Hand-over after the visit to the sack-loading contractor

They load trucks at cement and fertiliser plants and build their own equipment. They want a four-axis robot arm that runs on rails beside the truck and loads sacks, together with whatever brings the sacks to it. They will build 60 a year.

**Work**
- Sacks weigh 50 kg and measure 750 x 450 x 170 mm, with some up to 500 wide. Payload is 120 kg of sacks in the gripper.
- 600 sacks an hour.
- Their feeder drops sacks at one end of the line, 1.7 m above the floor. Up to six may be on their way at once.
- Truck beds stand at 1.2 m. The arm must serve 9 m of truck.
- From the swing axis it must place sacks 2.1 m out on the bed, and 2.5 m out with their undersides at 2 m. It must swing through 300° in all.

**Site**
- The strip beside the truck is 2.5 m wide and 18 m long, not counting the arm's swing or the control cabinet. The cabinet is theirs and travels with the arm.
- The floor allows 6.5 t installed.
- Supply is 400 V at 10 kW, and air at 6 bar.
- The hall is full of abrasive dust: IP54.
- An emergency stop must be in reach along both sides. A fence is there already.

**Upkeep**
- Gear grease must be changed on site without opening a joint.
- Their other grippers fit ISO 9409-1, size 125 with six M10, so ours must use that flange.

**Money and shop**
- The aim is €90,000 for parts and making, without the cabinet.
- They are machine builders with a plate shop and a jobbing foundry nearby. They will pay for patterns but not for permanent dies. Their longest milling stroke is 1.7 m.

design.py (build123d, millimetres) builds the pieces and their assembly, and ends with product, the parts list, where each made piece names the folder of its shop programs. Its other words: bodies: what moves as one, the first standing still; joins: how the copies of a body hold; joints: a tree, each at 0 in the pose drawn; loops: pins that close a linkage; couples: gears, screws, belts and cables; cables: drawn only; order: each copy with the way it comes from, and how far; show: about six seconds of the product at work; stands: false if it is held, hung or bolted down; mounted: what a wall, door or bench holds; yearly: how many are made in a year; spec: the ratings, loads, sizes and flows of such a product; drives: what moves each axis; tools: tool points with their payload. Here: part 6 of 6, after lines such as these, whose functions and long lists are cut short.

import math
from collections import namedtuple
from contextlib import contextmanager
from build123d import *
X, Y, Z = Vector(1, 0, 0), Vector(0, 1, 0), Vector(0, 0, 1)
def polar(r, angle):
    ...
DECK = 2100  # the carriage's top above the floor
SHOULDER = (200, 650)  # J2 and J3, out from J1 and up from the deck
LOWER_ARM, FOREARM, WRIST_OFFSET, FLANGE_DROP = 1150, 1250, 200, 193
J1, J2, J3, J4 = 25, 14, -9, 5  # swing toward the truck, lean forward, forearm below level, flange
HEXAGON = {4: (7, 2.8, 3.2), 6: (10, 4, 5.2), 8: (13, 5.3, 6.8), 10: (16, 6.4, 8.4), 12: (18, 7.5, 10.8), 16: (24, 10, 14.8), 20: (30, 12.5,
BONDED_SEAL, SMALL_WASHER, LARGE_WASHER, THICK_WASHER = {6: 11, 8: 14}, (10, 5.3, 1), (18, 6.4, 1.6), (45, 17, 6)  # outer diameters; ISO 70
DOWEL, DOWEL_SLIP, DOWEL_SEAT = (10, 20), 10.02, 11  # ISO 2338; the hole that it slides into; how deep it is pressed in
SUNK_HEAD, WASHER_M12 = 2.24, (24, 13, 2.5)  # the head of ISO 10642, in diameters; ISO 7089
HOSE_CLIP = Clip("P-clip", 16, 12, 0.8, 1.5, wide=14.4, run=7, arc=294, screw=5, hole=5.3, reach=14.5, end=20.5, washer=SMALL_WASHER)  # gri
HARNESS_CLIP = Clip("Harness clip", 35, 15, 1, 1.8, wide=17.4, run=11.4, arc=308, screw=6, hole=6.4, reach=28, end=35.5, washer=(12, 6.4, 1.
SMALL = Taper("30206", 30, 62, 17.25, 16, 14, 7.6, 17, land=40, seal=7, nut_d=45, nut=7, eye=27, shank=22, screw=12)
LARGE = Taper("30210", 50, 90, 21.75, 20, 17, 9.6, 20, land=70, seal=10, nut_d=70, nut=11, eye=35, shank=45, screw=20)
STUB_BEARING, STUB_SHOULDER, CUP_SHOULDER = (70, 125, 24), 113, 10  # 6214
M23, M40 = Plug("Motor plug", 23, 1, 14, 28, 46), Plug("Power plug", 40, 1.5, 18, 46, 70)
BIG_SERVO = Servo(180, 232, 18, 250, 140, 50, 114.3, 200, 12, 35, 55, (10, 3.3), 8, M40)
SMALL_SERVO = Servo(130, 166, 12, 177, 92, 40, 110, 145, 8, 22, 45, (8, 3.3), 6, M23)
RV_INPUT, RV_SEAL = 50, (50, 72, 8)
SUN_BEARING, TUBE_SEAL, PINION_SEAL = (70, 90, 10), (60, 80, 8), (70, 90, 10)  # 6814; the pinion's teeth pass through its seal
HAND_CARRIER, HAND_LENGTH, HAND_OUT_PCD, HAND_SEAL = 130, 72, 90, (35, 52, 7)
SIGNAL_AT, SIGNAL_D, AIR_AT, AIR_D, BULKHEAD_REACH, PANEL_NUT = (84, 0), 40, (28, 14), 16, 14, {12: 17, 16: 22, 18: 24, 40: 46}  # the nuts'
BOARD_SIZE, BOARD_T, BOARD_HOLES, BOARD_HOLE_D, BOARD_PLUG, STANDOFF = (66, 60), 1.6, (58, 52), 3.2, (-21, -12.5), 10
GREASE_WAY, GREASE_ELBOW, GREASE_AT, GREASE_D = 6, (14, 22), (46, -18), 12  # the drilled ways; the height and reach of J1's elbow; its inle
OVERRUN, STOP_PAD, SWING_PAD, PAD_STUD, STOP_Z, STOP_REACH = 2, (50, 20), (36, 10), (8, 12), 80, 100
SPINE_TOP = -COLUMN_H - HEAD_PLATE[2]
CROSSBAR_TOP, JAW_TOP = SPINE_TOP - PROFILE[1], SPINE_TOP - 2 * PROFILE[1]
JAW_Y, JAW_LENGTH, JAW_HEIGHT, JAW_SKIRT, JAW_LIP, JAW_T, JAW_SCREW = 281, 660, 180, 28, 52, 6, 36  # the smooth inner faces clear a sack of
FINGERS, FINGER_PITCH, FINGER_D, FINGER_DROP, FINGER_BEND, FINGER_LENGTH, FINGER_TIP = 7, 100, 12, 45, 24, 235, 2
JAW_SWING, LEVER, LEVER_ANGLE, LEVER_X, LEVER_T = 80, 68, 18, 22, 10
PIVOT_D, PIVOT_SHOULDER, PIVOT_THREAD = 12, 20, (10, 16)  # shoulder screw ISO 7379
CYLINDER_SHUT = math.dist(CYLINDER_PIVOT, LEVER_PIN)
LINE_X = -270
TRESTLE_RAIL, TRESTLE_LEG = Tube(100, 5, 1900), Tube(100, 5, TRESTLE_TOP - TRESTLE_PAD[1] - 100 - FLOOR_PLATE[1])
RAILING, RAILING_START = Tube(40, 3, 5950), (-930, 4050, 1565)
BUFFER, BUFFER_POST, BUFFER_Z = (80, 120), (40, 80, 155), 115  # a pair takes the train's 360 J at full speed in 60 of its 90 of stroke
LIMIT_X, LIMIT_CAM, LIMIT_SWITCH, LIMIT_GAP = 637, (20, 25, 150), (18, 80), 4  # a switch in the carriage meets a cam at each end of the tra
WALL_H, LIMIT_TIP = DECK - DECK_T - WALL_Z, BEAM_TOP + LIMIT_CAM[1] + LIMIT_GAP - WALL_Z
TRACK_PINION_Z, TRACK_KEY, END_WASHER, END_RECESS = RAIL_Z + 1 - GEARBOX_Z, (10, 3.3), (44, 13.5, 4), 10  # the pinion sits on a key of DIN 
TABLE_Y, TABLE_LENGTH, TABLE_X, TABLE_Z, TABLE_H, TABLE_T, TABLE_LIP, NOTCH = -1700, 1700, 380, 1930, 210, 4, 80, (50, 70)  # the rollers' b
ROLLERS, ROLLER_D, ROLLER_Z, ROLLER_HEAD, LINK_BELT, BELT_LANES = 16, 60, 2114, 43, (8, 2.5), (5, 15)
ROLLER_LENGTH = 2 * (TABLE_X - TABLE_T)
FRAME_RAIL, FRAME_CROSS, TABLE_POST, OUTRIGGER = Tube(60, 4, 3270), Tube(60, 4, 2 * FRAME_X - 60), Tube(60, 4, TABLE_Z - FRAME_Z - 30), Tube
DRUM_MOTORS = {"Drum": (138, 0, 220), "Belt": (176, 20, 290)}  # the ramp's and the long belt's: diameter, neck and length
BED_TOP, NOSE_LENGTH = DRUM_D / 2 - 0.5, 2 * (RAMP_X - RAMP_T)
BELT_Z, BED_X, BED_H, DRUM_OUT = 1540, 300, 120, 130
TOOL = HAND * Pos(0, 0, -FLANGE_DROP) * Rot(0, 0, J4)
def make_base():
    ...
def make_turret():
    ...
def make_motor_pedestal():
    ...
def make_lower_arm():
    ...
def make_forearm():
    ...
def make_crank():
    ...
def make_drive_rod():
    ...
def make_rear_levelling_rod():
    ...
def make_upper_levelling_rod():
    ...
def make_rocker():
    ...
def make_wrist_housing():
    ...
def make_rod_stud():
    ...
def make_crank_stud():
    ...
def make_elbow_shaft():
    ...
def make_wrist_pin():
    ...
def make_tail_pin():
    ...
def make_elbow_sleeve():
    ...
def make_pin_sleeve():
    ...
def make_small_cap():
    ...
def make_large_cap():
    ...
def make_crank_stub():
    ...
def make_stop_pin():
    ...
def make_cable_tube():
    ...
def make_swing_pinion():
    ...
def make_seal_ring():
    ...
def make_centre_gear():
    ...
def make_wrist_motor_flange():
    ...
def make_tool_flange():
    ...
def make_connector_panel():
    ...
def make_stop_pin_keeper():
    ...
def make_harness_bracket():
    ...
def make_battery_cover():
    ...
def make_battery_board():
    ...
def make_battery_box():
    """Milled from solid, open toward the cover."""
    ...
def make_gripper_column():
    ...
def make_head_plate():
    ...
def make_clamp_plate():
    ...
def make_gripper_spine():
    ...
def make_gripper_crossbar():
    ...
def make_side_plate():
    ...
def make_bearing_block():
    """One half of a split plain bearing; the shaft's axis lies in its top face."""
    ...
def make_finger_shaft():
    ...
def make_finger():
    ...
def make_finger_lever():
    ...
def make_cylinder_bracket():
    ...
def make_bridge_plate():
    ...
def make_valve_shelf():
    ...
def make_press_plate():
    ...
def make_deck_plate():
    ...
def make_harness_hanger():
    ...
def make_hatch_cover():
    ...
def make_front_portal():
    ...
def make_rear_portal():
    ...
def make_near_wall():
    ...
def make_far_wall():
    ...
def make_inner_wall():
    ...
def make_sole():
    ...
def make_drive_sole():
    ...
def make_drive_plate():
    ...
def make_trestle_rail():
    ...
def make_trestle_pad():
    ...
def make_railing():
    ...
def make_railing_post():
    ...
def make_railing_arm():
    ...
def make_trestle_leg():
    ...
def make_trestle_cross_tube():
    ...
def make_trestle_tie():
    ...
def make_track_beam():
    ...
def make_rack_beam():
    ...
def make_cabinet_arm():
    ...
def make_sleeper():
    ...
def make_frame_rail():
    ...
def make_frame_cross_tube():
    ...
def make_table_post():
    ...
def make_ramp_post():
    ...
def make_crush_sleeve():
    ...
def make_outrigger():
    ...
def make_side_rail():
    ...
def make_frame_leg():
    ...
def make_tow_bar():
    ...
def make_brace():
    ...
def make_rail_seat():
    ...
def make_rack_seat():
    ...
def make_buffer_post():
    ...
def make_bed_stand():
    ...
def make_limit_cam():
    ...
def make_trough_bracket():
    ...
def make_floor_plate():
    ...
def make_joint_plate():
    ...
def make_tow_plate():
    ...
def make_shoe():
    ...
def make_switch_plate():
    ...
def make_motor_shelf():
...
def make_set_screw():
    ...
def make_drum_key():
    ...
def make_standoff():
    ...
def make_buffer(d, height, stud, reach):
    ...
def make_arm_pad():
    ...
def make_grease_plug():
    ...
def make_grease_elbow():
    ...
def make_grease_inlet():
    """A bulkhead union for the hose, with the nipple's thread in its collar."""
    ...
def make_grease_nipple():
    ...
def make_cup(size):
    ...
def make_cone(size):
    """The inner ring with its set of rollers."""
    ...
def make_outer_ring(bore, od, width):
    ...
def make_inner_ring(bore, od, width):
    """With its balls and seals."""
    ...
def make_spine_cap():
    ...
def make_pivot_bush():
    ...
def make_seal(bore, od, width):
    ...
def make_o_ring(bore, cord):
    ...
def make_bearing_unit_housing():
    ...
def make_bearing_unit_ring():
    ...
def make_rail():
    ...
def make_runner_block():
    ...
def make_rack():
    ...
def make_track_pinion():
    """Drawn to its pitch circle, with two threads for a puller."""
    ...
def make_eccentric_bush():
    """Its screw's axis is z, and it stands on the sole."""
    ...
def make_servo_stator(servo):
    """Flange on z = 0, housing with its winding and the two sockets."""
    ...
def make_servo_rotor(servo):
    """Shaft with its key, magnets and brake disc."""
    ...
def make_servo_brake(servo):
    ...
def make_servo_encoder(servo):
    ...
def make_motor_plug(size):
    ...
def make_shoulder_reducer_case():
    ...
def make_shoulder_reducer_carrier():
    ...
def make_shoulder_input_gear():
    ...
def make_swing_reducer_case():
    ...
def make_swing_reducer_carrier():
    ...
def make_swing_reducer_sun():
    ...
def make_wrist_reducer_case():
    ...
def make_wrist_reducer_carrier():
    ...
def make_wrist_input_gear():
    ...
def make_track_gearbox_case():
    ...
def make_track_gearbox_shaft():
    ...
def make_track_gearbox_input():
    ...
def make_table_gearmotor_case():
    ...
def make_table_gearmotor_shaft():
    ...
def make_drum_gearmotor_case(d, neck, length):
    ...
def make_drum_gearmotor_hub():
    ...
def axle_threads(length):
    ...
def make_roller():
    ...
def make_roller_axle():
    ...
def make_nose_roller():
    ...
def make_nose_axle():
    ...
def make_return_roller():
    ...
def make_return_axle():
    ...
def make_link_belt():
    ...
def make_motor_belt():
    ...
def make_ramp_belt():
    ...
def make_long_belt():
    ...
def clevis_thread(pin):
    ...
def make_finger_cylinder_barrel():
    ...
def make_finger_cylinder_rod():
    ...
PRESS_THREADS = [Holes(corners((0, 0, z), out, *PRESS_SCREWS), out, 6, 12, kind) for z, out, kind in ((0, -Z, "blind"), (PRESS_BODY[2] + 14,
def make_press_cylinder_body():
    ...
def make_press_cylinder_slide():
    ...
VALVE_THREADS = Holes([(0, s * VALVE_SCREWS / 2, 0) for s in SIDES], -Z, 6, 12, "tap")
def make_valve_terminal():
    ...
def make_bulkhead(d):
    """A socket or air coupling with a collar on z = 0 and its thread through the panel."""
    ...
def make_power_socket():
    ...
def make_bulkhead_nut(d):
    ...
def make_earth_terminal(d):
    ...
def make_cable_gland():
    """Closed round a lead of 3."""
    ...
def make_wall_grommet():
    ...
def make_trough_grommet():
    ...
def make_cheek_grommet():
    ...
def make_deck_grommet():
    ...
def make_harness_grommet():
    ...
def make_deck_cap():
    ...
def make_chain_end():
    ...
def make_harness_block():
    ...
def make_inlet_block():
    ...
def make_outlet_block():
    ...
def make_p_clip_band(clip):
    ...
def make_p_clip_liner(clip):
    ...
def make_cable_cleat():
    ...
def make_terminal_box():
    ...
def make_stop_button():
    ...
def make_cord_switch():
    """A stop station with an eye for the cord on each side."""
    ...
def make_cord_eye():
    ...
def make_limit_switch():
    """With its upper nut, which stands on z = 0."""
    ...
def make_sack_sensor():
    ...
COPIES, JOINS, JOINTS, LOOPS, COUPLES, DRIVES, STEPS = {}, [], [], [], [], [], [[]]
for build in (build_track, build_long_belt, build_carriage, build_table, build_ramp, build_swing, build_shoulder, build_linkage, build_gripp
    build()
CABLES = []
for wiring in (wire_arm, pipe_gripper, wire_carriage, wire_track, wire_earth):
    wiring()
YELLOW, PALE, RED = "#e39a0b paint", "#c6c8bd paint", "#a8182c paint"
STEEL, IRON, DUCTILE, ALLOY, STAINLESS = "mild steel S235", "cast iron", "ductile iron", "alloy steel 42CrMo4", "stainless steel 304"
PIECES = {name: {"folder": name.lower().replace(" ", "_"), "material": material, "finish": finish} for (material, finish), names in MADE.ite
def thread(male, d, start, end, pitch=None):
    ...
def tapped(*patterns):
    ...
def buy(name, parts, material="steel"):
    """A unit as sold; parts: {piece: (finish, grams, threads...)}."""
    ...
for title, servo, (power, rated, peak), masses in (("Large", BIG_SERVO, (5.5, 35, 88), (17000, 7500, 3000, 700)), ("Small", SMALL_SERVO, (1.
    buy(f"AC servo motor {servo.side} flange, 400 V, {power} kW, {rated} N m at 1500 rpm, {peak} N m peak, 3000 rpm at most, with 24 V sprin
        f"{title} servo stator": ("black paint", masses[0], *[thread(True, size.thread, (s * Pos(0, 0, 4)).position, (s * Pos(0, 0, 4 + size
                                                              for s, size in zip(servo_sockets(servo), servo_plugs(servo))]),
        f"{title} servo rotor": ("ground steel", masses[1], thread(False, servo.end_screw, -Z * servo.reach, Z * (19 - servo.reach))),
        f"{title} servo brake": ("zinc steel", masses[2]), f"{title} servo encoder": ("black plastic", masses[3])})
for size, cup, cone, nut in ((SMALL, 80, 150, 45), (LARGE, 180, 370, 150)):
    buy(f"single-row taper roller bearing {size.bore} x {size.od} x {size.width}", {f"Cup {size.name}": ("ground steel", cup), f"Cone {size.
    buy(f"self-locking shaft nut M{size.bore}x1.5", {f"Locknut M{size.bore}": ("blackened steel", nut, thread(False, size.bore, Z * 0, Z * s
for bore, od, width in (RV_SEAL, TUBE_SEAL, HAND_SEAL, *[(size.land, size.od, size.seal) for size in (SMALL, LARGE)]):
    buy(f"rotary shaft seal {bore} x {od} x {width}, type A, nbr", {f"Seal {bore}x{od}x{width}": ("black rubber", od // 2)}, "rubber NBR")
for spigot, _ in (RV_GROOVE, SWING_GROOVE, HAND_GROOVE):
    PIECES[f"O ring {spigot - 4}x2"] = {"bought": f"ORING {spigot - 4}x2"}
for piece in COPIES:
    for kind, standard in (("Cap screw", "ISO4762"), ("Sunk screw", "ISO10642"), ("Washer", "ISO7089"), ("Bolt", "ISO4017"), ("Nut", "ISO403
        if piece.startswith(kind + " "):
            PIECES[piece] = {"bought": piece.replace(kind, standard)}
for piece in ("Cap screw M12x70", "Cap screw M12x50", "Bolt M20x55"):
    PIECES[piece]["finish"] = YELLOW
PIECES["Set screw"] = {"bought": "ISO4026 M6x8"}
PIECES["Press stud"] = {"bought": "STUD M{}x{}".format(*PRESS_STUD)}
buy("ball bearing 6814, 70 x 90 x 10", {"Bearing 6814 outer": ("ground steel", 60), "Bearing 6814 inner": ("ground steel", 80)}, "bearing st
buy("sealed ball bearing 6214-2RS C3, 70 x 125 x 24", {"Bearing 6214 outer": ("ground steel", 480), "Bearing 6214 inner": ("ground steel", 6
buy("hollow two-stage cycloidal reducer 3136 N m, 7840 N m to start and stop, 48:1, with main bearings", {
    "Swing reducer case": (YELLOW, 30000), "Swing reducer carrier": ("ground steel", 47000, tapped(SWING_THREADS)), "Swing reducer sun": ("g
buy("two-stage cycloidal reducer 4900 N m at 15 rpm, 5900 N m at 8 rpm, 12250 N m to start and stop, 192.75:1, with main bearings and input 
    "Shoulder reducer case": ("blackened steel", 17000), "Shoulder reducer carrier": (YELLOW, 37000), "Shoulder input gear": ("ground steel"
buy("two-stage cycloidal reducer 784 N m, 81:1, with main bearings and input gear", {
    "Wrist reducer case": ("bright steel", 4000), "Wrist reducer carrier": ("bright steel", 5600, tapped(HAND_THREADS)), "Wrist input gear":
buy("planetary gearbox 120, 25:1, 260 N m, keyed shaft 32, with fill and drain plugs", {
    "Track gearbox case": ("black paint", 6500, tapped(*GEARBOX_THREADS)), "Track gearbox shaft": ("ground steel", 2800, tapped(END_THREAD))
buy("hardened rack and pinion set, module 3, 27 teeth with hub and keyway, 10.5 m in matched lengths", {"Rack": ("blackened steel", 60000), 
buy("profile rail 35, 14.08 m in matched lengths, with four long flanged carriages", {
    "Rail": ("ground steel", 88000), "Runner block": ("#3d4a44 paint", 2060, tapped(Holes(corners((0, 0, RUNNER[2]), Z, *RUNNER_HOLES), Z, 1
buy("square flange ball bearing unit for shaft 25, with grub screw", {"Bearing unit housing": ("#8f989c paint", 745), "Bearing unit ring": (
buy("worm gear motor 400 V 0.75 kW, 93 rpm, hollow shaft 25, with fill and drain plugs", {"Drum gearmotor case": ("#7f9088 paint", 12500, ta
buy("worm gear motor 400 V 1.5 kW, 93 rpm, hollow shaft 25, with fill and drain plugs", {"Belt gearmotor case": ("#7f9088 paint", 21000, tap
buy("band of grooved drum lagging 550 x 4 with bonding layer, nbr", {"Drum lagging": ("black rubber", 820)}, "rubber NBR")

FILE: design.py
buy("helical gear motor 400 V 0.4 kW, 140 rpm, with poly-V pulley 50, fill and drain plugs", {"Table gearmotor case": ("#7f9088 paint", 12500), "Table gearmotor shaft": ("bright steel", 1600)})
buy("conveyor roller 60 x 752 with poly-V head and ball bearings", {"Roller": ("zinc steel", 2200), "Roller axle": ("zinc steel", 1040, tapped(*axle_threads(ROLLER_LENGTH)))})
buy("conveyor roller 32 x 590 with ball bearings", {"Nose roller": ("zinc steel", 1000), "Nose axle": ("zinc steel", 810, tapped(*axle_threads(NOSE_LENGTH)))})
buy("conveyor return roller 50 x 600 with ball bearings", {"Return roller": ("zinc steel", 1450), "Return axle": ("zinc steel", 820, tapped(*axle_threads(2 * BED_X)))})
buy("elastic poly-V belt 3PJ336", {"Link belt": ("black rubber", 9)}, "rubber")
buy("elastic poly-V belt 3PJ746", {"Motor belt": ("black rubber", 20)}, "rubber")
buy("two-ply rubber conveyor belt 500 x 2 with a bare fabric back for slider beds, for pulleys from 30, 3.3 m, spliced in place", {"Ramp belt": ("#7fae92 plastic", 3900)}, "rubber")
buy("two-ply rubber conveyor belt 500 x 3 with a bare fabric back for slider beds, 30.8 m, spliced in place", {"Long belt": ("#7fae92 plastic", 55000)}, "rubber")
buy("round air cylinder 63 x 80, 1870 N at 6 bar, with clevises, flow valves and reed switches", {
    "Finger cylinder barrel": ("aluminium", 1150, tapped(clevis_thread(0))), "Finger cylinder rod": ("chrome", 650, tapped(clevis_thread(CYLINDER_SHUT)))})
buy("guided air cylinder 20 x 125, 188 N at 6 bar, with flow valves and reed switches", {"Press cylinder body": ("aluminium", 1000, tapped(PRESS_THREADS[0])), "Press cylinder slide": ("bright steel", 650, tapped(PRESS_THREADS[1]))})
buy("valve terminal with three 5/2 solenoid valves, 24 V DC 2 W, two coils each, six sensor inputs, and a check valve in its inlet", {"Valve terminal": ("#b9bcc0 plastic", 900, tapped(VALVE_THREADS))}, "aluminium")
buy("shoulder screw 12 x 20, M10", {"Shoulder screw": ("blackened steel", 42, thread(True, PIVOT_THREAD[0], -Z * PIVOT_SHOULDER, -Z * (PIVOT_SHOULDER + PIVOT_THREAD[1])))})
buy("wrapped plain bush 12 x 14 x 10, steel-backed, PTFE-lined", {"Pivot bush": ("nickel", 3)})
buy("large washer ISO 7093 M6", {"Large washer": ("zinc steel", 3)})
buy("extra large washer ISO 7094 M12", {"End washer": ("zinc steel", 43)})
buy("eccentric adjusting bush 18 with hexagon head, bore 10, throw 1.5", {"Eccentric bush": ("nickel", 44)})
buy("thick washer DIN 6340 M16, 17 x 45 x 6", {"Thick washer": ("zinc steel", 64)})
buy("slot nut 8 M8", {"Slot nut": ("zinc steel", 10, thread(False, 8, -Z * 4.3, -Z * 10.3))})
buy("end cap 40 x 80 for slot 8 profile", {"Spine cap": ("#9a9c98 plastic", 10)}, "PP")
buy("parallel key 8 x 7 x 50", {"Drum key": ("bright steel", 21)})
buy("hexagon standoff M3 x 10", {"Standoff": ("brass", 2, thread(False, 3, Z * 0, Z * STANDOFF))}, "brass")
buy("cellular polyurethane buffer 80 x 120 with stud M12", {"Buffer": ("black rubber", 480, thread(True, 12, Z * 0, -Z * 23))}, "TPU")
buy("polyurethane buffer 36 x 10 with stud M8, 95 Shore A", {"Swing pad": ("black rubber", 25, thread(True, 8, Z * 0, -Z * 10))}, "TPU")
buy("polyurethane buffer 50 x 20 with stud M8, 90 Shore A", {"Stop pad": ("black rubber", 75, thread(True, PAD_STUD[0], Z * 0, -Z * PAD_STUD[1]))}, "TPU")
buy("polyurethane buffer 68 x 54 x 20 on a steel plate with two holes, 95 Shore A", {"Arm pad": ("black rubber", 220)}, "TPU")
buy("unplated hexagon nut M20 for welding", {"Jack nut": (PALE, 64, thread(False, 20, Z * 0, Z * HEXAGON[20][2]))}, STEEL)
buy("rubber-covered sealing cap 45 x 7, nbr", {"Pinion cap": ("black rubber", 14)}, "rubber NBR")
buy("split rubber grommet for a 40 mm hole, nbr", {"Cheek grommet": ("black rubber", 20)}, "rubber NBR")
buy("split rubber grommet for a 130 mm hole, nbr", {"Wall grommet": ("black rubber", 80)}, "rubber NBR")
buy("rubber grommet for a 20 mm hole, nbr", {"Deck grommet": ("black rubber", 9)}, "rubber NBR")
buy("open rubber grommet for an 80 mm hole, nbr", {"Trough grommet": ("black rubber", 14)}, "rubber NBR")
buy("open rubber grommet for a 60 mm hole, nbr", {"Harness grommet": ("black rubber", 30)}, "rubber NBR")
buy("flush rubber plug for a 20 mm hole, nbr", {"Deck cap": ("#c6c8bd plastic", 1)}, "rubber NBR")
for piece, opening in (("Harness block", "76 x 64"), ("Inlet block", "90 x 64"), ("Outlet block", "124 x 48")):
    buy(f"split cable block of closed-cell EPDM foam, cut to {opening}", {piece: ("black rubber", 12)}, "foam")
for clip, title, band, liner in ((HOSE_CLIP, "P-clip 16 mm, band 12 wide, rubber-lined steel, M5", 6.8, 1.7), (HARNESS_CLIP, "long-legged P-clip 35 mm, band 15 wide, rubber-lined steel, M6", 20, 4.7)):
    buy(title, {f"{clip.name} band": ("zinc steel", band)}, "zinc steel")
    PIECES[f"{clip.name} liner"] = {"bought": title, "material": "rubber", "finish": "black rubber", "grams": liner, "flexible": True}
buy("end link with tie comb of the gliding drag chain 100 x 40, bend radius 125, 6.1 m long", {"Chain end": ("black plastic", 90)}, "PA6-GF30")
buy("unplated weld-on eye 14", {"Cord eye": (RED, 50)}, STEEL)
buy("split cable cleat for six cables", {"Cable cleat": ("black plastic", 45)}, "PP")
for d in BONDED_SEAL:
    buy(f"bonded seal M{d}, {d + 0.7} x {BONDED_SEAL[d]} x 1, nitrile", {f"Bonded seal M{d}": ("zinc steel", d / 16)})
for d in (6, 12):
    buy(f"angled ring terminal M{d}, 6 mm2", {f"Earth terminal M{d}": ("nickel", d // 2)}, "copper")
for tube in (RAILING, FRAME_RAIL, TRESTLE_RAIL):
    buy(f"ribbed tube end plug for tube {tube.side} x {tube.side} x {tube.wall}", {f"Tube plug {tube.side}": ("black plastic", tube.side // 2)}, "HDPE")
buy("grease nipple M8", {"Grease nipple": ("zinc steel", 5, thread(True, 8, Z * 0, -Z * 6))})
buy("socket pipe plug M8, sealing in its thread", {"Grease plug": ("zinc steel", 2, thread(True, 8, Z * 0, -Z * 8))})
buy("swivel elbow M8 for grease hose 6", {"Grease elbow": ("nickel", 22, thread(True, 8, Z * 0, -Z * 8))}, "brass")
buy("cable gland M12x1.5 for a lead of 3", {"Cable gland": ("nickel", 15, thread(True, 12, Z * 0, -Z * 6, 1.5))}, "brass")
buy("bulkhead union M12 for grease hose 6, tapped M8", {"Grease inlet": ("nickel", 24, thread(True, GREASE_D, Z * 0, -Z * BULKHEAD_REACH, 1.5), thread(False, 8, Z * 8, Z * 0))}, "brass")
buy("panel nut M12x1.5", {"Grease inlet nut": ("nickel", 4, thread(False, GREASE_D, Z * 0, Z * 4, 1.5))}, "brass")
for size, amps, grams in ((M23, 30, 90), (M40, 70, 260)):
    buy(f"keyed cable plug M{size.thread}, {amps} A", {size.name: ("#55585c plastic", grams, thread(False, size.thread, Z * 0, Z * size.reach, size.pitch))}, "zinc")
buy("heavy-duty panel socket size 16 B, four modules of 3 poles 690 V 40 A and 4 poles 10 A, and earth", {"Power socket": ("#8f989c paint", 260)}, "aluminium")
for piece, title, d, grams in (("Harness socket", "keyed signal panel socket M40, 36 poles 60 V 3 A", SIGNAL_D, 110), ("Air inlet", "bulkhead push-in coupling M16 for hose 10", AIR_D, 35)):
    buy(title, {piece: ("nickel", grams, thread(True, d, Z * 0, -Z * BULKHEAD_REACH, 1.5))}, "brass")
    buy(f"panel nut M{d}x1.5", {piece + " nut": ("nickel", d // 3, thread(False, d, Z * 0, Z * 4, 1.5))}, "brass")
buy("inductive proximity switch M18x1, 24 V, NC, range 8 mm", {"Limit switch": ("nickel", 90, thread(True, LIMIT_SWITCH[0], Z * LIMIT_TIP, Z * 0, 1))}, "brass")
buy("panel nut M18x1", {"Limit switch nut": ("nickel", 7, thread(False, LIMIT_SWITCH[0], Z * 0, Z * 4, 1))}, "brass")
buy("pull-cord emergency stop switch with mushroom button, two NC contacts, 24 V", {"Cord switch": ("#e8c400 plastic", 320)}, "PC")
buy("terminal box IP65 with keyed mains inlet socket, glands and terminals, 400 V 63 A", {"Terminal box": ("light grey plastic", 1400)}, "PC")
buy("emergency stop station, two NC contacts, 24 V", {"Stop button": ("#e8c400 plastic", 220)}, "PC")
buy("photoelectric switch 24 V with bracket", {"Sack sensor": ("dark grey plastic", 50)}, "ABS")


def copies(piece, shape):
    return [place * shape for _, place in COPIES[piece]]


if __name__ == "__main__":
    assembly = Compound(children=[
        *copies("Floor plate", make_floor_plate()),  # Floor plate
        *copies("Trestle leg", make_trestle_leg()),  # Trestle leg
        *copies("Trestle tie", make_trestle_tie()),  # Trestle tie
        *copies("Trestle rail", make_trestle_rail()),  # Trestle rail
        *copies("Trestle pad", make_trestle_pad()),  # Trestle pad
        *copies("Trestle cross tube", make_trestle_cross_tube()),  # Trestle cross tube
        *copies("Cord eye", make_cord_eye()),  # Cord eye
        *copies("Switch plate", make_switch_plate()),  # Switch plate
        *copies("Railing arm", make_railing_arm()),  # Railing arm
        *copies("Railing post", make_railing_post()),  # Railing post
        *copies("Railing", make_railing()),  # Railing
        *copies("Tube plug 100", make_tube_plug(TRESTLE_RAIL)),  # Tube plug 100
        *copies("Tube plug 40", make_tube_plug(RAILING)),  # Tube plug 40
        *copies("Track beam", make_track_beam()),  # Track beam
        *copies("Joint plate", make_joint_plate()),  # Joint plate
        *copies("Rail seat", make_rail_seat()),  # Rail seat
        *copies("Track foot", make_track_foot()),  # Track foot
        *copies("Jack nut", make_nut(20)),  # Jack nut
        *copies("Buffer post", make_buffer_post()),  # Buffer post
        *copies("Rack seat", make_rack_seat()),  # Rack seat
        *copies("Rack beam", make_rack_beam()),  # Rack beam
        *copies("Limit cam", make_limit_cam()),  # Limit cam
        *copies("Trough bracket", make_trough_bracket()),  # Trough bracket
        *copies("Sleeper", make_sleeper()),  # Sleeper
        *copies("Bed stand", make_bed_stand()),  # Bed stand
        *copies("Bolt M20x40", make_bolt(20, 40)),  # Bolt M20x40
        *copies("Thick washer", make_washer(*THICK_WASHER)),  # Thick washer
        *copies("Bolt M16x30", make_bolt(16, 30)),  # Bolt M16x30
        *copies("Bolt M12x40", make_bolt(12, 40)),  # Bolt M12x40
        *copies("Nut M12", make_nut(12)),  # Nut M12
        *copies("Earth terminal M12", make_earth_terminal(12)),  # Earth terminal M12
        *copies("Bolt M12x30", make_bolt(12, 30)),  # Bolt M12x30
        *copies("Rail", make_rail()),  # Rail
        *copies("Runner block", make_runner_block()),  # Runner block
        *copies("Rack", make_rack()),  # Rack
        *copies("Cap screw M8x30", make_cap_screw(8, 30)),  # Cap screw M8x30
        *copies("Buffer", make_buffer(*BUFFER, 12, 23)),  # Buffer
        *copies("Chain trough", make_chain_trough()),  # Chain trough
        *copies("Press stud", make_press_stud()),  # Press stud
        *copies("Chain end", make_chain_end()),  # Chain end
        *copies("Glide bar", make_glide_bar()),  # Glide bar
        *copies("Trough grommet", make_trough_grommet()),  # Trough grommet
        *copies("Chain bracket", make_chain_bracket()),  # Chain bracket
        *copies("Cord switch", make_cord_switch()),  # Cord switch
        *copies("Belt bed", make_belt_bed()),  # Belt bed
        *copies("Drum plate", make_drum_plate()),  # Drum plate
        *copies("Take up lug", make_take_up_lug()),  # Take up lug
        *copies("Bearing unit housing", make_bearing_unit_housing()),  # Bearing unit housing
        *copies("Bearing unit ring", make_bearing_unit_ring()),  # Bearing unit ring
        *copies("Bolt M10x30", make_bolt(10, 30)),  # Bolt M10x30
        *copies("Nut M10", make_nut(10)),  # Nut M10
        *copies("Bolt M10x160", make_bolt(10, 160)),  # Bolt M10x160
        *copies("Drum shaft", make_drum_shaft()),  # Drum shaft
        *copies("Drum disc", make_drum_disc()),  # Drum disc
        *copies("Drum shell", make_drum_shell()),  # Drum shell
        *copies("Drum key", make_drum_key()),  # Drum key
        *copies("Drum lagging", make_drum_lagging()),  # Drum lagging
        *copies("Belt gearmotor case", make_drum_gearmotor_case(*DRUM_MOTORS["Belt"])),  # Belt gearmotor case
        *copies("Belt gearmotor hub", make_drum_gearmotor_hub()),  # Belt gearmotor hub
        *copies("Drum gearmotor case", make_drum_gearmotor_case(*DRUM_MOTORS["Drum"])),  # Drum gearmotor case
        *copies("Drum gearmotor hub", make_drum_gearmotor_hub()),  # Drum gearmotor hub
        *copies("Bolt M10x20", make_bolt(10, 20)),  # Bolt M10x20
        *copies("Set screw", make_set_screw()),  # Set screw
        *copies("Tail drum shaft", make_tail_drum_shaft()),  # Tail drum shaft
        *copies("Cap screw M6x20", make_cap_screw(6, 20)),  # Cap screw M6x20
        *copies("Lock nut M6", make_lock_nut(6)),  # Lock nut M6
        *copies("Cap screw M6x16", make_cap_screw(6, 16)),  # Cap screw M6x16
        *copies("Long belt", make_long_belt()),  # Long belt
        *copies("Return roller", make_return_roller()),  # Return roller
        *copies("Return axle", make_return_axle()),  # Return axle
        *copies("Sole", make_sole()),  # Sole
        *copies("Drive sole", make_drive_sole()),  # Drive sole
        *copies("Front portal", make_front_portal()),  # Front portal
        *copies("Rear portal", make_rear_portal()),  # Rear portal
        *copies("Inner wall", make_inner_wall()),  # Inner wall
        *copies("Near wall", make_near_wall()),  # Near wall
        *copies("Far wall", make_far_wall()),  # Far wall
        *copies("Deck plate", make_deck_plate()),  # Deck plate
        *copies("Harness hanger", make_harness_hanger()),  # Harness hanger
        *copies("Cabinet arm", make_cabinet_arm()),  # Cabinet arm
        *copies("Limit switch", make_limit_switch()),  # Limit switch
        *copies("Limit switch nut", make_bulkhead_nut(LIMIT_SWITCH[0])),  # Limit switch nut
        *copies("Cap screw M10x40", make_cap_screw(10, 40)),  # Cap screw M10x40
        *copies("Track gearbox case", make_track_gearbox_case()),  # Track gearbox case
        *copies("Track gearbox shaft", make_track_gearbox_shaft()),  # Track gearbox shaft
        *copies("Track gearbox input", make_track_gearbox_input()),  # Track gearbox input

        *copies("Cap screw M10x35", make_cap_screw(10, 35)),  # Cap screw M10x35
        *copies("Track pinion", make_track_pinion()),  # Track pinion
        *copies("End washer", make_washer(*END_WASHER)),  # End washer
        *copies("Drive plate", make_drive_plate()),  # Drive plate
        *copies("Eccentric bush", make_eccentric_bush()),  # Eccentric bush
        *copies("Washer M12", make_washer(*WASHER_M12)),  # Washer M12
        *copies("Small servo stator", make_servo_stator(SMALL_SERVO)),  # Small servo stator
        *copies("Small servo rotor", make_servo_rotor(SMALL_SERVO)),  # Small servo rotor
        *copies("Small servo brake", make_servo_brake(SMALL_SERVO)),  # Small servo brake
        *copies("Small servo encoder", make_servo_encoder(SMALL_SERVO)),  # Small servo encoder
        *copies("Cap screw M8x25", make_cap_screw(8, 25)),  # Cap screw M8x25
        *copies("Motor plug", make_motor_plug(M23)),  # Motor plug
        *copies("Deck cap", make_deck_cap()),  # Deck cap
        *copies("Deck grommet", make_deck_grommet()),  # Deck grommet
        *copies("Harness grommet", make_harness_grommet()),  # Harness grommet
        *copies("Harness clip band", make_p_clip_band(HARNESS_CLIP)),  # Harness clip band
        *copies("Harness clip liner", make_p_clip_liner(HARNESS_CLIP)),  # Harness clip liner
        *copies("Washer M6", make_washer(*HARNESS_CLIP.washer)),  # Washer M6
        *copies("Wall grommet", make_wall_grommet()),  # Wall grommet
        *copies("Hatch cover", make_hatch_cover()),  # Hatch cover
        *copies("Cap screw M6x12", make_cap_screw(6, 12)),  # Cap screw M6x12
        *copies("Terminal box", make_terminal_box()),  # Terminal box
        *copies("Stop button", make_stop_button()),  # Stop button
        *copies("Cap screw M6x80", make_cap_screw(6, 80)),  # Cap screw M6x80
        *copies("Frame rail", make_frame_rail()),  # Frame rail
        *copies("Outrigger", make_outrigger()),  # Outrigger
        *copies("Side rail", make_side_rail()),  # Side rail
        *copies("Frame leg", make_frame_leg()),  # Frame leg
        *copies("Brace", make_brace()),  # Brace
        *copies("Shoe", make_shoe()),  # Shoe
        *copies("Ramp post", make_ramp_post()),  # Ramp post
        *copies("Crush sleeve", make_crush_sleeve()),  # Crush sleeve
        *copies("Table post", make_table_post()),  # Table post
        *copies("Table side", make_table_side()),  # Table side
        *copies("Tow bar", make_tow_bar()),  # Tow bar
        *copies("Tow plate", make_tow_plate()),  # Tow plate
        *copies("Frame cross tube", make_frame_cross_tube()),  # Frame cross tube
        *copies("Motor shelf", make_motor_shelf()),  # Motor shelf
        *copies("End stop", make_end_stop()),  # End stop
        *copies("Tube plug 60", make_tube_plug(FRAME_RAIL)),  # Tube plug 60
        *copies("Table gearmotor case", make_table_gearmotor_case()),  # Table gearmotor case
        *copies("Table gearmotor shaft", make_table_gearmotor_shaft()),  # Table gearmotor shaft
        *copies("Cap screw M8x20", make_cap_screw(8, 20)),  # Cap screw M8x20
        *copies("Roller", make_roller()),  # Roller
        *copies("Roller axle", make_roller_axle()),  # Roller axle
        *copies("Motor belt", make_motor_belt()),  # Motor belt
        *copies("Link belt", make_link_belt()),  # Link belt
        *copies("Cable cleat", make_cable_cleat()),  # Cable cleat
        *copies("Cap screw M4x30", make_cap_screw(4, 30)),  # Cap screw M4x30
        *copies("Sack sensor", make_sack_sensor()),  # Sack sensor
        *copies("Ramp bed", make_ramp_bed()),  # Ramp bed
        *copies("Ramp side", make_ramp_side()),  # Ramp side
        *copies("Bolt M10x90", make_bolt(10, 90)),  # Bolt M10x90
        *copies("Nose roller", make_nose_roller()),  # Nose roller
        *copies("Nose axle", make_nose_axle()),  # Nose axle
        *copies("Ramp belt", make_ramp_belt()),  # Ramp belt
        *copies("Guide bracket", make_guide_bracket()),  # Guide bracket
        *copies("Ramp guide", make_ramp_guide()),  # Ramp guide
        *copies("Entry guide", make_entry_guide()),  # Entry guide
        *copies("Far entry guide", make_far_entry_guide()),  # Far entry guide
        *copies("Cap screw M8x80", make_cap_screw(8, 80)),  # Cap screw M8x80
        *copies("Lock nut M8", make_lock_nut(8)),  # Lock nut M8
        *copies("Turret", make_turret()),  # Turret
        *copies("Seal 60x80x8", make_seal(*TUBE_SEAL)),  # Seal 60x80x8
        *copies("Bearing 6814 outer", make_outer_ring(*SUN_BEARING)),  # Bearing 6814 outer
        *copies("Bearing 6814 inner", make_inner_ring(*SUN_BEARING)),  # Bearing 6814 inner
        *copies("Swing reducer case", make_swing_reducer_case()),  # Swing reducer case
        *copies("Swing reducer sun", make_swing_reducer_sun()),  # Swing reducer sun
        *copies("Swing reducer carrier", make_swing_reducer_carrier()),  # Swing reducer carrier
        *copies("O ring 382x2", make_o_ring(382, 2)),  # O ring 382x2
        *copies("Centre gear", make_centre_gear()),  # Centre gear
        *copies("Cap screw M12x50", make_cap_screw(12, 50)),  # Cap screw M12x50
        *copies("Base", make_base()),  # Base
        *copies("Swing pad", make_buffer(*SWING_PAD, 8, 10)),  # Swing pad
        *copies("Cap screw M16x55", make_cap_screw(16, 55)),  # Cap screw M16x55
        *copies("Cable tube", make_cable_tube()),  # Cable tube
        *copies("Bolt M20x55", make_bolt(20, 55)),  # Bolt M20x55
        *copies("Seal 50x72x8", make_seal(*RV_SEAL)),  # Seal 50x72x8
        *copies("Large servo stator", make_servo_stator(BIG_SERVO)),  # Large servo stator
        *copies("Large servo rotor", make_servo_rotor(BIG_SERVO)),  # Large servo rotor
        *copies("Large servo brake", make_servo_brake(BIG_SERVO)),  # Large servo brake
        *copies("Large servo encoder", make_servo_encoder(BIG_SERVO)),  # Large servo encoder
        *copies("Swing pinion", make_swing_pinion()),  # Swing pinion
        *copies("Seal ring", make_seal_ring()),  # Seal ring
        *copies("Pinion cap", make_pinion_cap()),  # Pinion cap
        *copies("Cap screw M12x35", make_cap_screw(12, 35)),  # Cap screw M12x35
        *copies("Power plug", make_motor_plug(M40)),  # Power plug
        *copies("Grease nipple", make_grease_nipple()),  # Grease nipple
        *copies("Bonded seal M8", make_bonded_seal(8)),  # Bonded seal M8
        *copies("Cap screw M8x12", make_cap_screw(8, 12)),  # Cap screw M8x12
        *copies("Cheek grommet", make_cheek_grommet()),  # Cheek grommet
        *copies("Harness bracket", make_harness_bracket()),  # Harness bracket
        *copies("Stop pad", make_buffer(*STOP_PAD, *PAD_STUD)),  # Stop pad
        *copies("Arm pad", make_arm_pad()),  # Arm pad
        *copies("Stop pin", make_stop_pin()),  # Stop pin
        *copies("Stop pin keeper", make_stop_pin_keeper()),  # Stop pin keeper
        *copies("Grease elbow", make_grease_elbow()),  # Grease elbow
        *copies("Grease inlet", make_grease_inlet()),  # Grease inlet
        *copies("Grease inlet nut", make_bulkhead_nut(GREASE_D)),  # Grease inlet nut
        *copies("Grease plug", make_grease_plug()),  # Grease plug
        *copies("Connector panel", make_connector_panel()),  # Connector panel
        *copies("Power socket", make_power_socket()),  # Power socket
        *copies("Cap screw M4x16", make_cap_screw(4, 16)),  # Cap screw M4x16
        *copies("Lock nut M4", make_lock_nut(4)),  # Lock nut M4
        *copies("Harness socket", make_bulkhead(SIGNAL_D)),  # Harness socket
        *copies("Harness socket nut", make_bulkhead_nut(SIGNAL_D)),  # Harness socket nut
        *copies("Air inlet", make_bulkhead(AIR_D)),  # Air inlet
        *copies("Air inlet nut", make_bulkhead_nut(AIR_D)),  # Air inlet nut
        *copies("Earth terminal M6", make_earth_terminal(6)),  # Earth terminal M6
        *copies("Battery cover", make_battery_cover()),  # Battery cover
        *copies("Standoff", make_standoff()),  # Standoff
        *copies("Cap screw M3x8", make_cap_screw(3, 8)),  # Cap screw M3x8
        *copies("Battery board", make_battery_board()),  # Battery board
        *copies("Battery box", make_battery_box()),  # Battery box
        *copies("Cable gland", make_cable_gland()),  # Cable gland
        *copies("Cap screw M3x6", make_cap_screw(3, 6)),  # Cap screw M3x6
        *copies("Rod stud", make_rod_stud()),  # Rod stud
        *copies("Cap screw M12x60", make_cap_screw(12, 60)),  # Cap screw M12x60
        *copies("Lower arm", make_lower_arm()),  # Lower arm
        *copies("Harness block", make_harness_block()),  # Harness block
        *copies("Bearing 6214 outer", make_outer_ring(*STUB_BEARING)),  # Bearing 6214 outer
        *copies("Bearing 6214 inner", make_inner_ring(*STUB_BEARING)),  # Bearing 6214 inner
        *copies("Crank", make_crank()),  # Crank
        *copies("Crank stub", make_crank_stub()),  # Crank stub
        *copies("Shoulder reducer case", make_shoulder_reducer_case()),  # Shoulder reducer case
        *copies("Shoulder reducer carrier", make_shoulder_reducer_carrier()),  # Shoulder reducer carrier
        *copies("O ring 280x2", make_o_ring(280, 2)),  # O ring 280x2
        *copies("Cap screw M16x120", make_cap_screw(16, 120)),  # Cap screw M16x120
        *copies("Motor pedestal", make_motor_pedestal()),  # Motor pedestal
        *copies("Cap screw M12x70", make_cap_screw(12, 70)),  # Cap screw M12x70
        *copies("Shoulder input gear", make_shoulder_input_gear()),  # Shoulder input gear
        *copies("Cap screw M8x100", make_cap_screw(8, 100)),  # Cap screw M8x100
        *copies("Drive rod", make_drive_rod()),  # Drive rod
        *copies("Cup 30210", make_cup(LARGE)),  # Cup 30210
        *copies("Cone 30210", make_cone(LARGE)),  # Cone 30210
        *copies("Seal 70x90x10", make_seal(LARGE.land, LARGE.od, LARGE.seal)),  # Seal 70x90x10
        *copies("Crank stud", make_crank_stud()),  # Crank stud
        *copies("Locknut M50", make_locknut(LARGE)),  # Locknut M50
        *copies("Large cap", make_large_cap()),  # Large cap
        *copies("Cap screw M20x70", make_cap_screw(20, 70)),  # Cap screw M20x70
        *copies("Forearm", make_forearm()),  # Forearm
        *copies("Inlet block", make_inlet_block()),  # Inlet block
        *copies("Outlet block", make_outlet_block()),  # Outlet block
        *copies("Elbow shaft", make_elbow_shaft()),  # Elbow shaft
        *copies("Elbow sleeve", make_elbow_sleeve()),  # Elbow sleeve
        *copies("Tail pin", make_tail_pin()),  # Tail pin
        *copies("Pin sleeve", make_pin_sleeve()),  # Pin sleeve
        *copies("Wrist housing", make_wrist_housing()),  # Wrist housing
        *copies("Wrist motor flange", make_wrist_motor_flange()),  # Wrist motor flange
        *copies("Seal 35x52x7", make_seal(*HAND_SEAL)),  # Seal 35x52x7
        *copies("Wrist reducer case", make_wrist_reducer_case()),  # Wrist reducer case
        *copies("Wrist reducer carrier", make_wrist_reducer_carrier()),  # Wrist reducer carrier
        *copies("O ring 136x2", make_o_ring(136, 2)),  # O ring 136x2
        *copies("Cap screw M8x45", make_cap_screw(8, 45)),  # Cap screw M8x45
        *copies("Wrist input gear", make_wrist_input_gear()),  # Wrist input gear
        *copies("Bonded seal M6", make_bonded_seal(6)),  # Bonded seal M6
        *copies("Cap screw M6x40", make_cap_screw(6, 40)),  # Cap screw M6x40
        *copies("Tool flange", make_tool_flange()),  # Tool flange
        *copies("Cap screw M10x30", make_cap_screw(10, 30)),  # Cap screw M10x30
        *copies("Dowel 10x20", make_dowel(*DOWEL)),  # Dowel 10x20
        *copies("P-clip band", make_p_clip_band(HOSE_CLIP)),  # P-clip band
        *copies("P-clip liner", make_p_clip_liner(HOSE_CLIP)),  # P-clip liner
        *copies("Washer M5", make_washer(*SMALL_WASHER)),  # Washer M5
        *copies("Cap screw M5x12", make_cap_screw(5, 12)),  # Cap screw M5x12
        *copies("Wrist pin", make_wrist_pin()),  # Wrist pin
        *copies("Upper levelling rod", make_upper_levelling_rod()),  # Upper levelling rod
        *copies("Cup 30206", make_cup(SMALL)),  # Cup 30206
        *copies("Cone 30206", make_cone(SMALL)),  # Cone 30206
        *copies("Seal 40x62x7", make_seal(SMALL.land, SMALL.od, SMALL.seal)),  # Seal 40x62x7
        *copies("Locknut M30", make_locknut(SMALL)),  # Locknut M30
        *copies("Small cap", make_small_cap()),  # Small cap
        *copies("Cap screw M12x30", make_cap_screw(12, 30)),  # Cap screw M12x30
        *copies("Rocker", make_rocker()),  # Rocker
        *copies("Cap screw M12x40", make_cap_screw(12, 40)),  # Cap screw M12x40
        *copies("Rear levelling rod", make_rear_levelling_rod()),  # Rear levelling rod
        *copies("Gripper column", make_gripper_column()),  # Gripper column
        *copies("Cap screw M10x25", make_cap_screw(10, 25)),  # Cap screw M10x25
        *copies("Gripper spine", make_gripper_spine()),  # Gripper spine
        *copies("Slot nut", make_slot_nut()),  # Slot nut
        *copies("Spine cap", make_spine_cap()),  # Spine cap
        *copies("Head plate", make_head_plate()),  # Head plate
        *copies("Gripper crossbar", make_gripper_crossbar()),  # Gripper crossbar
        *copies("Clamp plate", make_clamp_plate()),  # Clamp plate
        *copies("Valve shelf", make_valve_shelf()),  # Valve shelf
        *copies("Valve terminal", make_valve_terminal()),  # Valve terminal
        *copies("Bridge plate", make_bridge_plate()),  # Bridge plate
        *copies("Press cylinder body", make_press_cylinder_body()),  # Press cylinder body
        *copies("Press cylinder slide", make_press_cylinder_slide()),  # Press cylinder slide
        *copies("Press plate", make_press_plate()),  # Press plate
        *copies("Cap screw M8x16", make_cap_screw(8, 16)),  # Cap screw M8x16
        *copies("Side plate", make_side_plate()),  # Side plate
        *copies("Cylinder bracket", make_cylinder_bracket()),  # Cylinder bracket
        *copies("Pivot bush", make_pivot_bush()),  # Pivot bush
        *copies("Sunk screw M5x16", make_sunk_screw(5, 16)),  # Sunk screw M5x16
        *copies("Bearing block", make_bearing_block()),  # Bearing block
        *copies("Finger shaft", make_finger_shaft()),  # Finger shaft
        *copies("Finger lever", make_finger_lever()),  # Finger lever
        *copies("Finger", make_finger()),  # Finger
        *copies("Dowel 4x32", make_dowel(4, 32)),  # Dowel 4x32
        *copies("Large washer", make_washer(*LARGE_WASHER)),  # Large washer
        *copies("Sunk screw M6x55", make_sunk_screw(6, 55)),  # Sunk screw M6x55
        *copies("Finger cylinder barrel", make_finger_cylinder_barrel()),  # Finger cylinder barrel
        *copies("Finger cylinder rod", make_finger_cylinder_rod()),  # Finger cylinder rod
        *copies("Shoulder screw", make_shoulder_screw()),  # Shoulder screw
    ])

BODIES = {}
for piece, places in COPIES.items():
    for number, (body, _) in enumerate(places, 1):
        BODIES.setdefault(body, []).append(f"{piece}-{number}")


def pose(x, y, z, turn=0):
    """The arm's axes with the tool face at that point from J1 and the deck, and the gripper turned from the track's line."""
    swing, out, up = math.degrees(math.atan2(x, -y)), math.hypot(x, y) - SHOULDER[0] - WRIST_OFFSET, z + FLANGE_DROP - SHOULDER[1]
    span = math.hypot(out, up)
    lower = math.degrees(math.atan2(up, out) + math.acos((LOWER_ARM ** 2 + span ** 2 - FOREARM ** 2) / (2 * LOWER_ARM * span)))
    elbow = polar(LOWER_ARM, lower)
    return {"J1": swing - J1, "J2": 90 - lower - J2, "J3": math.degrees(math.atan2(up - elbow[1], out - elbow[0])) - J3, "J4": turn - swing - J4}


def grip(shut):
    return {**{f"fingers {k}": JAW_SWING * shut for k in (1, 2, 3, 4)}, **{f"press {k}": 30 * shut for k in (1, 2)}}


FEED = {"belt drum": 360, "ramp drum": 360, "table zone 1": 540, "table zone 2": 540}
PICK = (LINE_X, TABLE_Y - FINGER_PITCH / 2, ROLLER_Z + ROLLER_D / 2 - FINGER_D / 2 - 2 + FINGER_DROP + JAW_HEIGHT - JAW_TOP - DECK)
product = {
    "name": "Rail-mounted four-axis sack loading robot",
    "yearly": 60,
    # a servo axis's speed is its top speed, at 3000 rpm; it gives its rated torque up to half of that, and its rated power above
    "pieces": PIECES, "bodies": BODIES, "joins": JOINS, "joints": JOINTS, "loops": LOOPS, "couples": COUPLES, "drives": DRIVES,
    "tools": [{"on": "Tool flange-1", "at": (TOOL * Pos(0, 0, JAW_TOP - JAW_HEIGHT)).position, "payload_kg": 120}],  # two sacks of 50 kg and a margin, on top of the gripper
    # The control cabinet rides on the carriage's two arms and is left out; it has the isolator, a 32 A main breaker and a breaker for each rail.
    # The hall's 400 V, through the terminal box on the trestle, and its air reach it by the drag chain. Its supplies:
    #   400 V servo outputs, 17 A rated and 36 A peak each, with a 24 V 1.5 A brake output: 40 A power socket on the base > power cables > 70 A plugs > J1, J2, J3; 8 A and 20 A > 30 A plug > J4
    #   5 V 0.2 A and serial line of each drive: round signal socket on the base > encoder cables > J1 to J4; the battery board adds 3.6 V to keep their counts, and the track servo's by a lead of its own
    #   24 V 2 A with fieldbus: signal socket > gripper cable > both valve terminals > a lead to the reed switches of each of the six cylinders
    #   air, 6 bar: inlet on the base > red hose > both valve terminals > four finger cylinders and two press cylinders
    #   400 V 8 A servo output with brake and encoder: terminal box on the carriage > track servo
    #   400 V 2.5 A inverter outputs, for motors without brakes: terminal box on the carriage > two table gearmotors and the ramp's; 4 A > drag chain > terminal box on the trestle > the long belt's
    #   earth: a core in each power cable > each motor; power socket > base; terminal box > carriage; the hall's earth > track
    #   24 V inputs: terminal box on the carriage > three sack sensors and the track's limit switch, by which the axis is also zeroed
    #   stop circuit, two channels of 24 V: terminal box > stop button on the carriage; drag chain > both cord switches; the safety relay cuts all drives and drops the brakes, and the valves stay as they are
    #   arm, carriage, drums and rollers are unguarded: they work behind the hall's fence, whose gate lies in the same circuit
    # The arm's nine cables and its hose are rated for torsion, and twist over the 600 between the clips on J1's axis.
    "cables": CABLES,
    "order": STEPS[0],
    "show": [{"move": {**pose(*PICK[:2], PICK[2] + 400), **FEED}, "seconds": 1}, {"move": pose(*PICK[:2], PICK[2] + 200), "seconds": 0.3}, {"move": pose(*PICK), "seconds": 0.4},
             {"move": grip(1), "seconds": 0.6}, {"move": pose(*PICK[:2], PICK[2] + 200), "seconds": 0.4},
             {"move": {**pose(2000, -500, 1100), "track": 600}, "seconds": 1.6}, {"move": pose(2000, -500, 200, 90), "seconds": 1}, {"move": grip(0), "seconds": 0.6},
             {"move": pose(2000, -500, 1200, 90), "seconds": 0.9}, {"move": {"J1": 0, "J2": 0, "J3": 0, "J4": 0, "track": 0}, "seconds": 1.6}],
    "stands": False, "mounted": [f"Floor plate-{k + 1}" for k in range(len(COPIES["Floor plate"]))],  # by four M16 anchors each
    "spec": {"grams": 5680000, "volts": 400, "watts": 10000, "ip": 54,
             "loads": [{"on": "Head plate-1", "newtons": 3000, "way": -Z, "at": (TOOL * Pos(0, 0, SPINE_TOP)).position}, {"joint": "fingers 1", "newton_metres": 87}]},
}
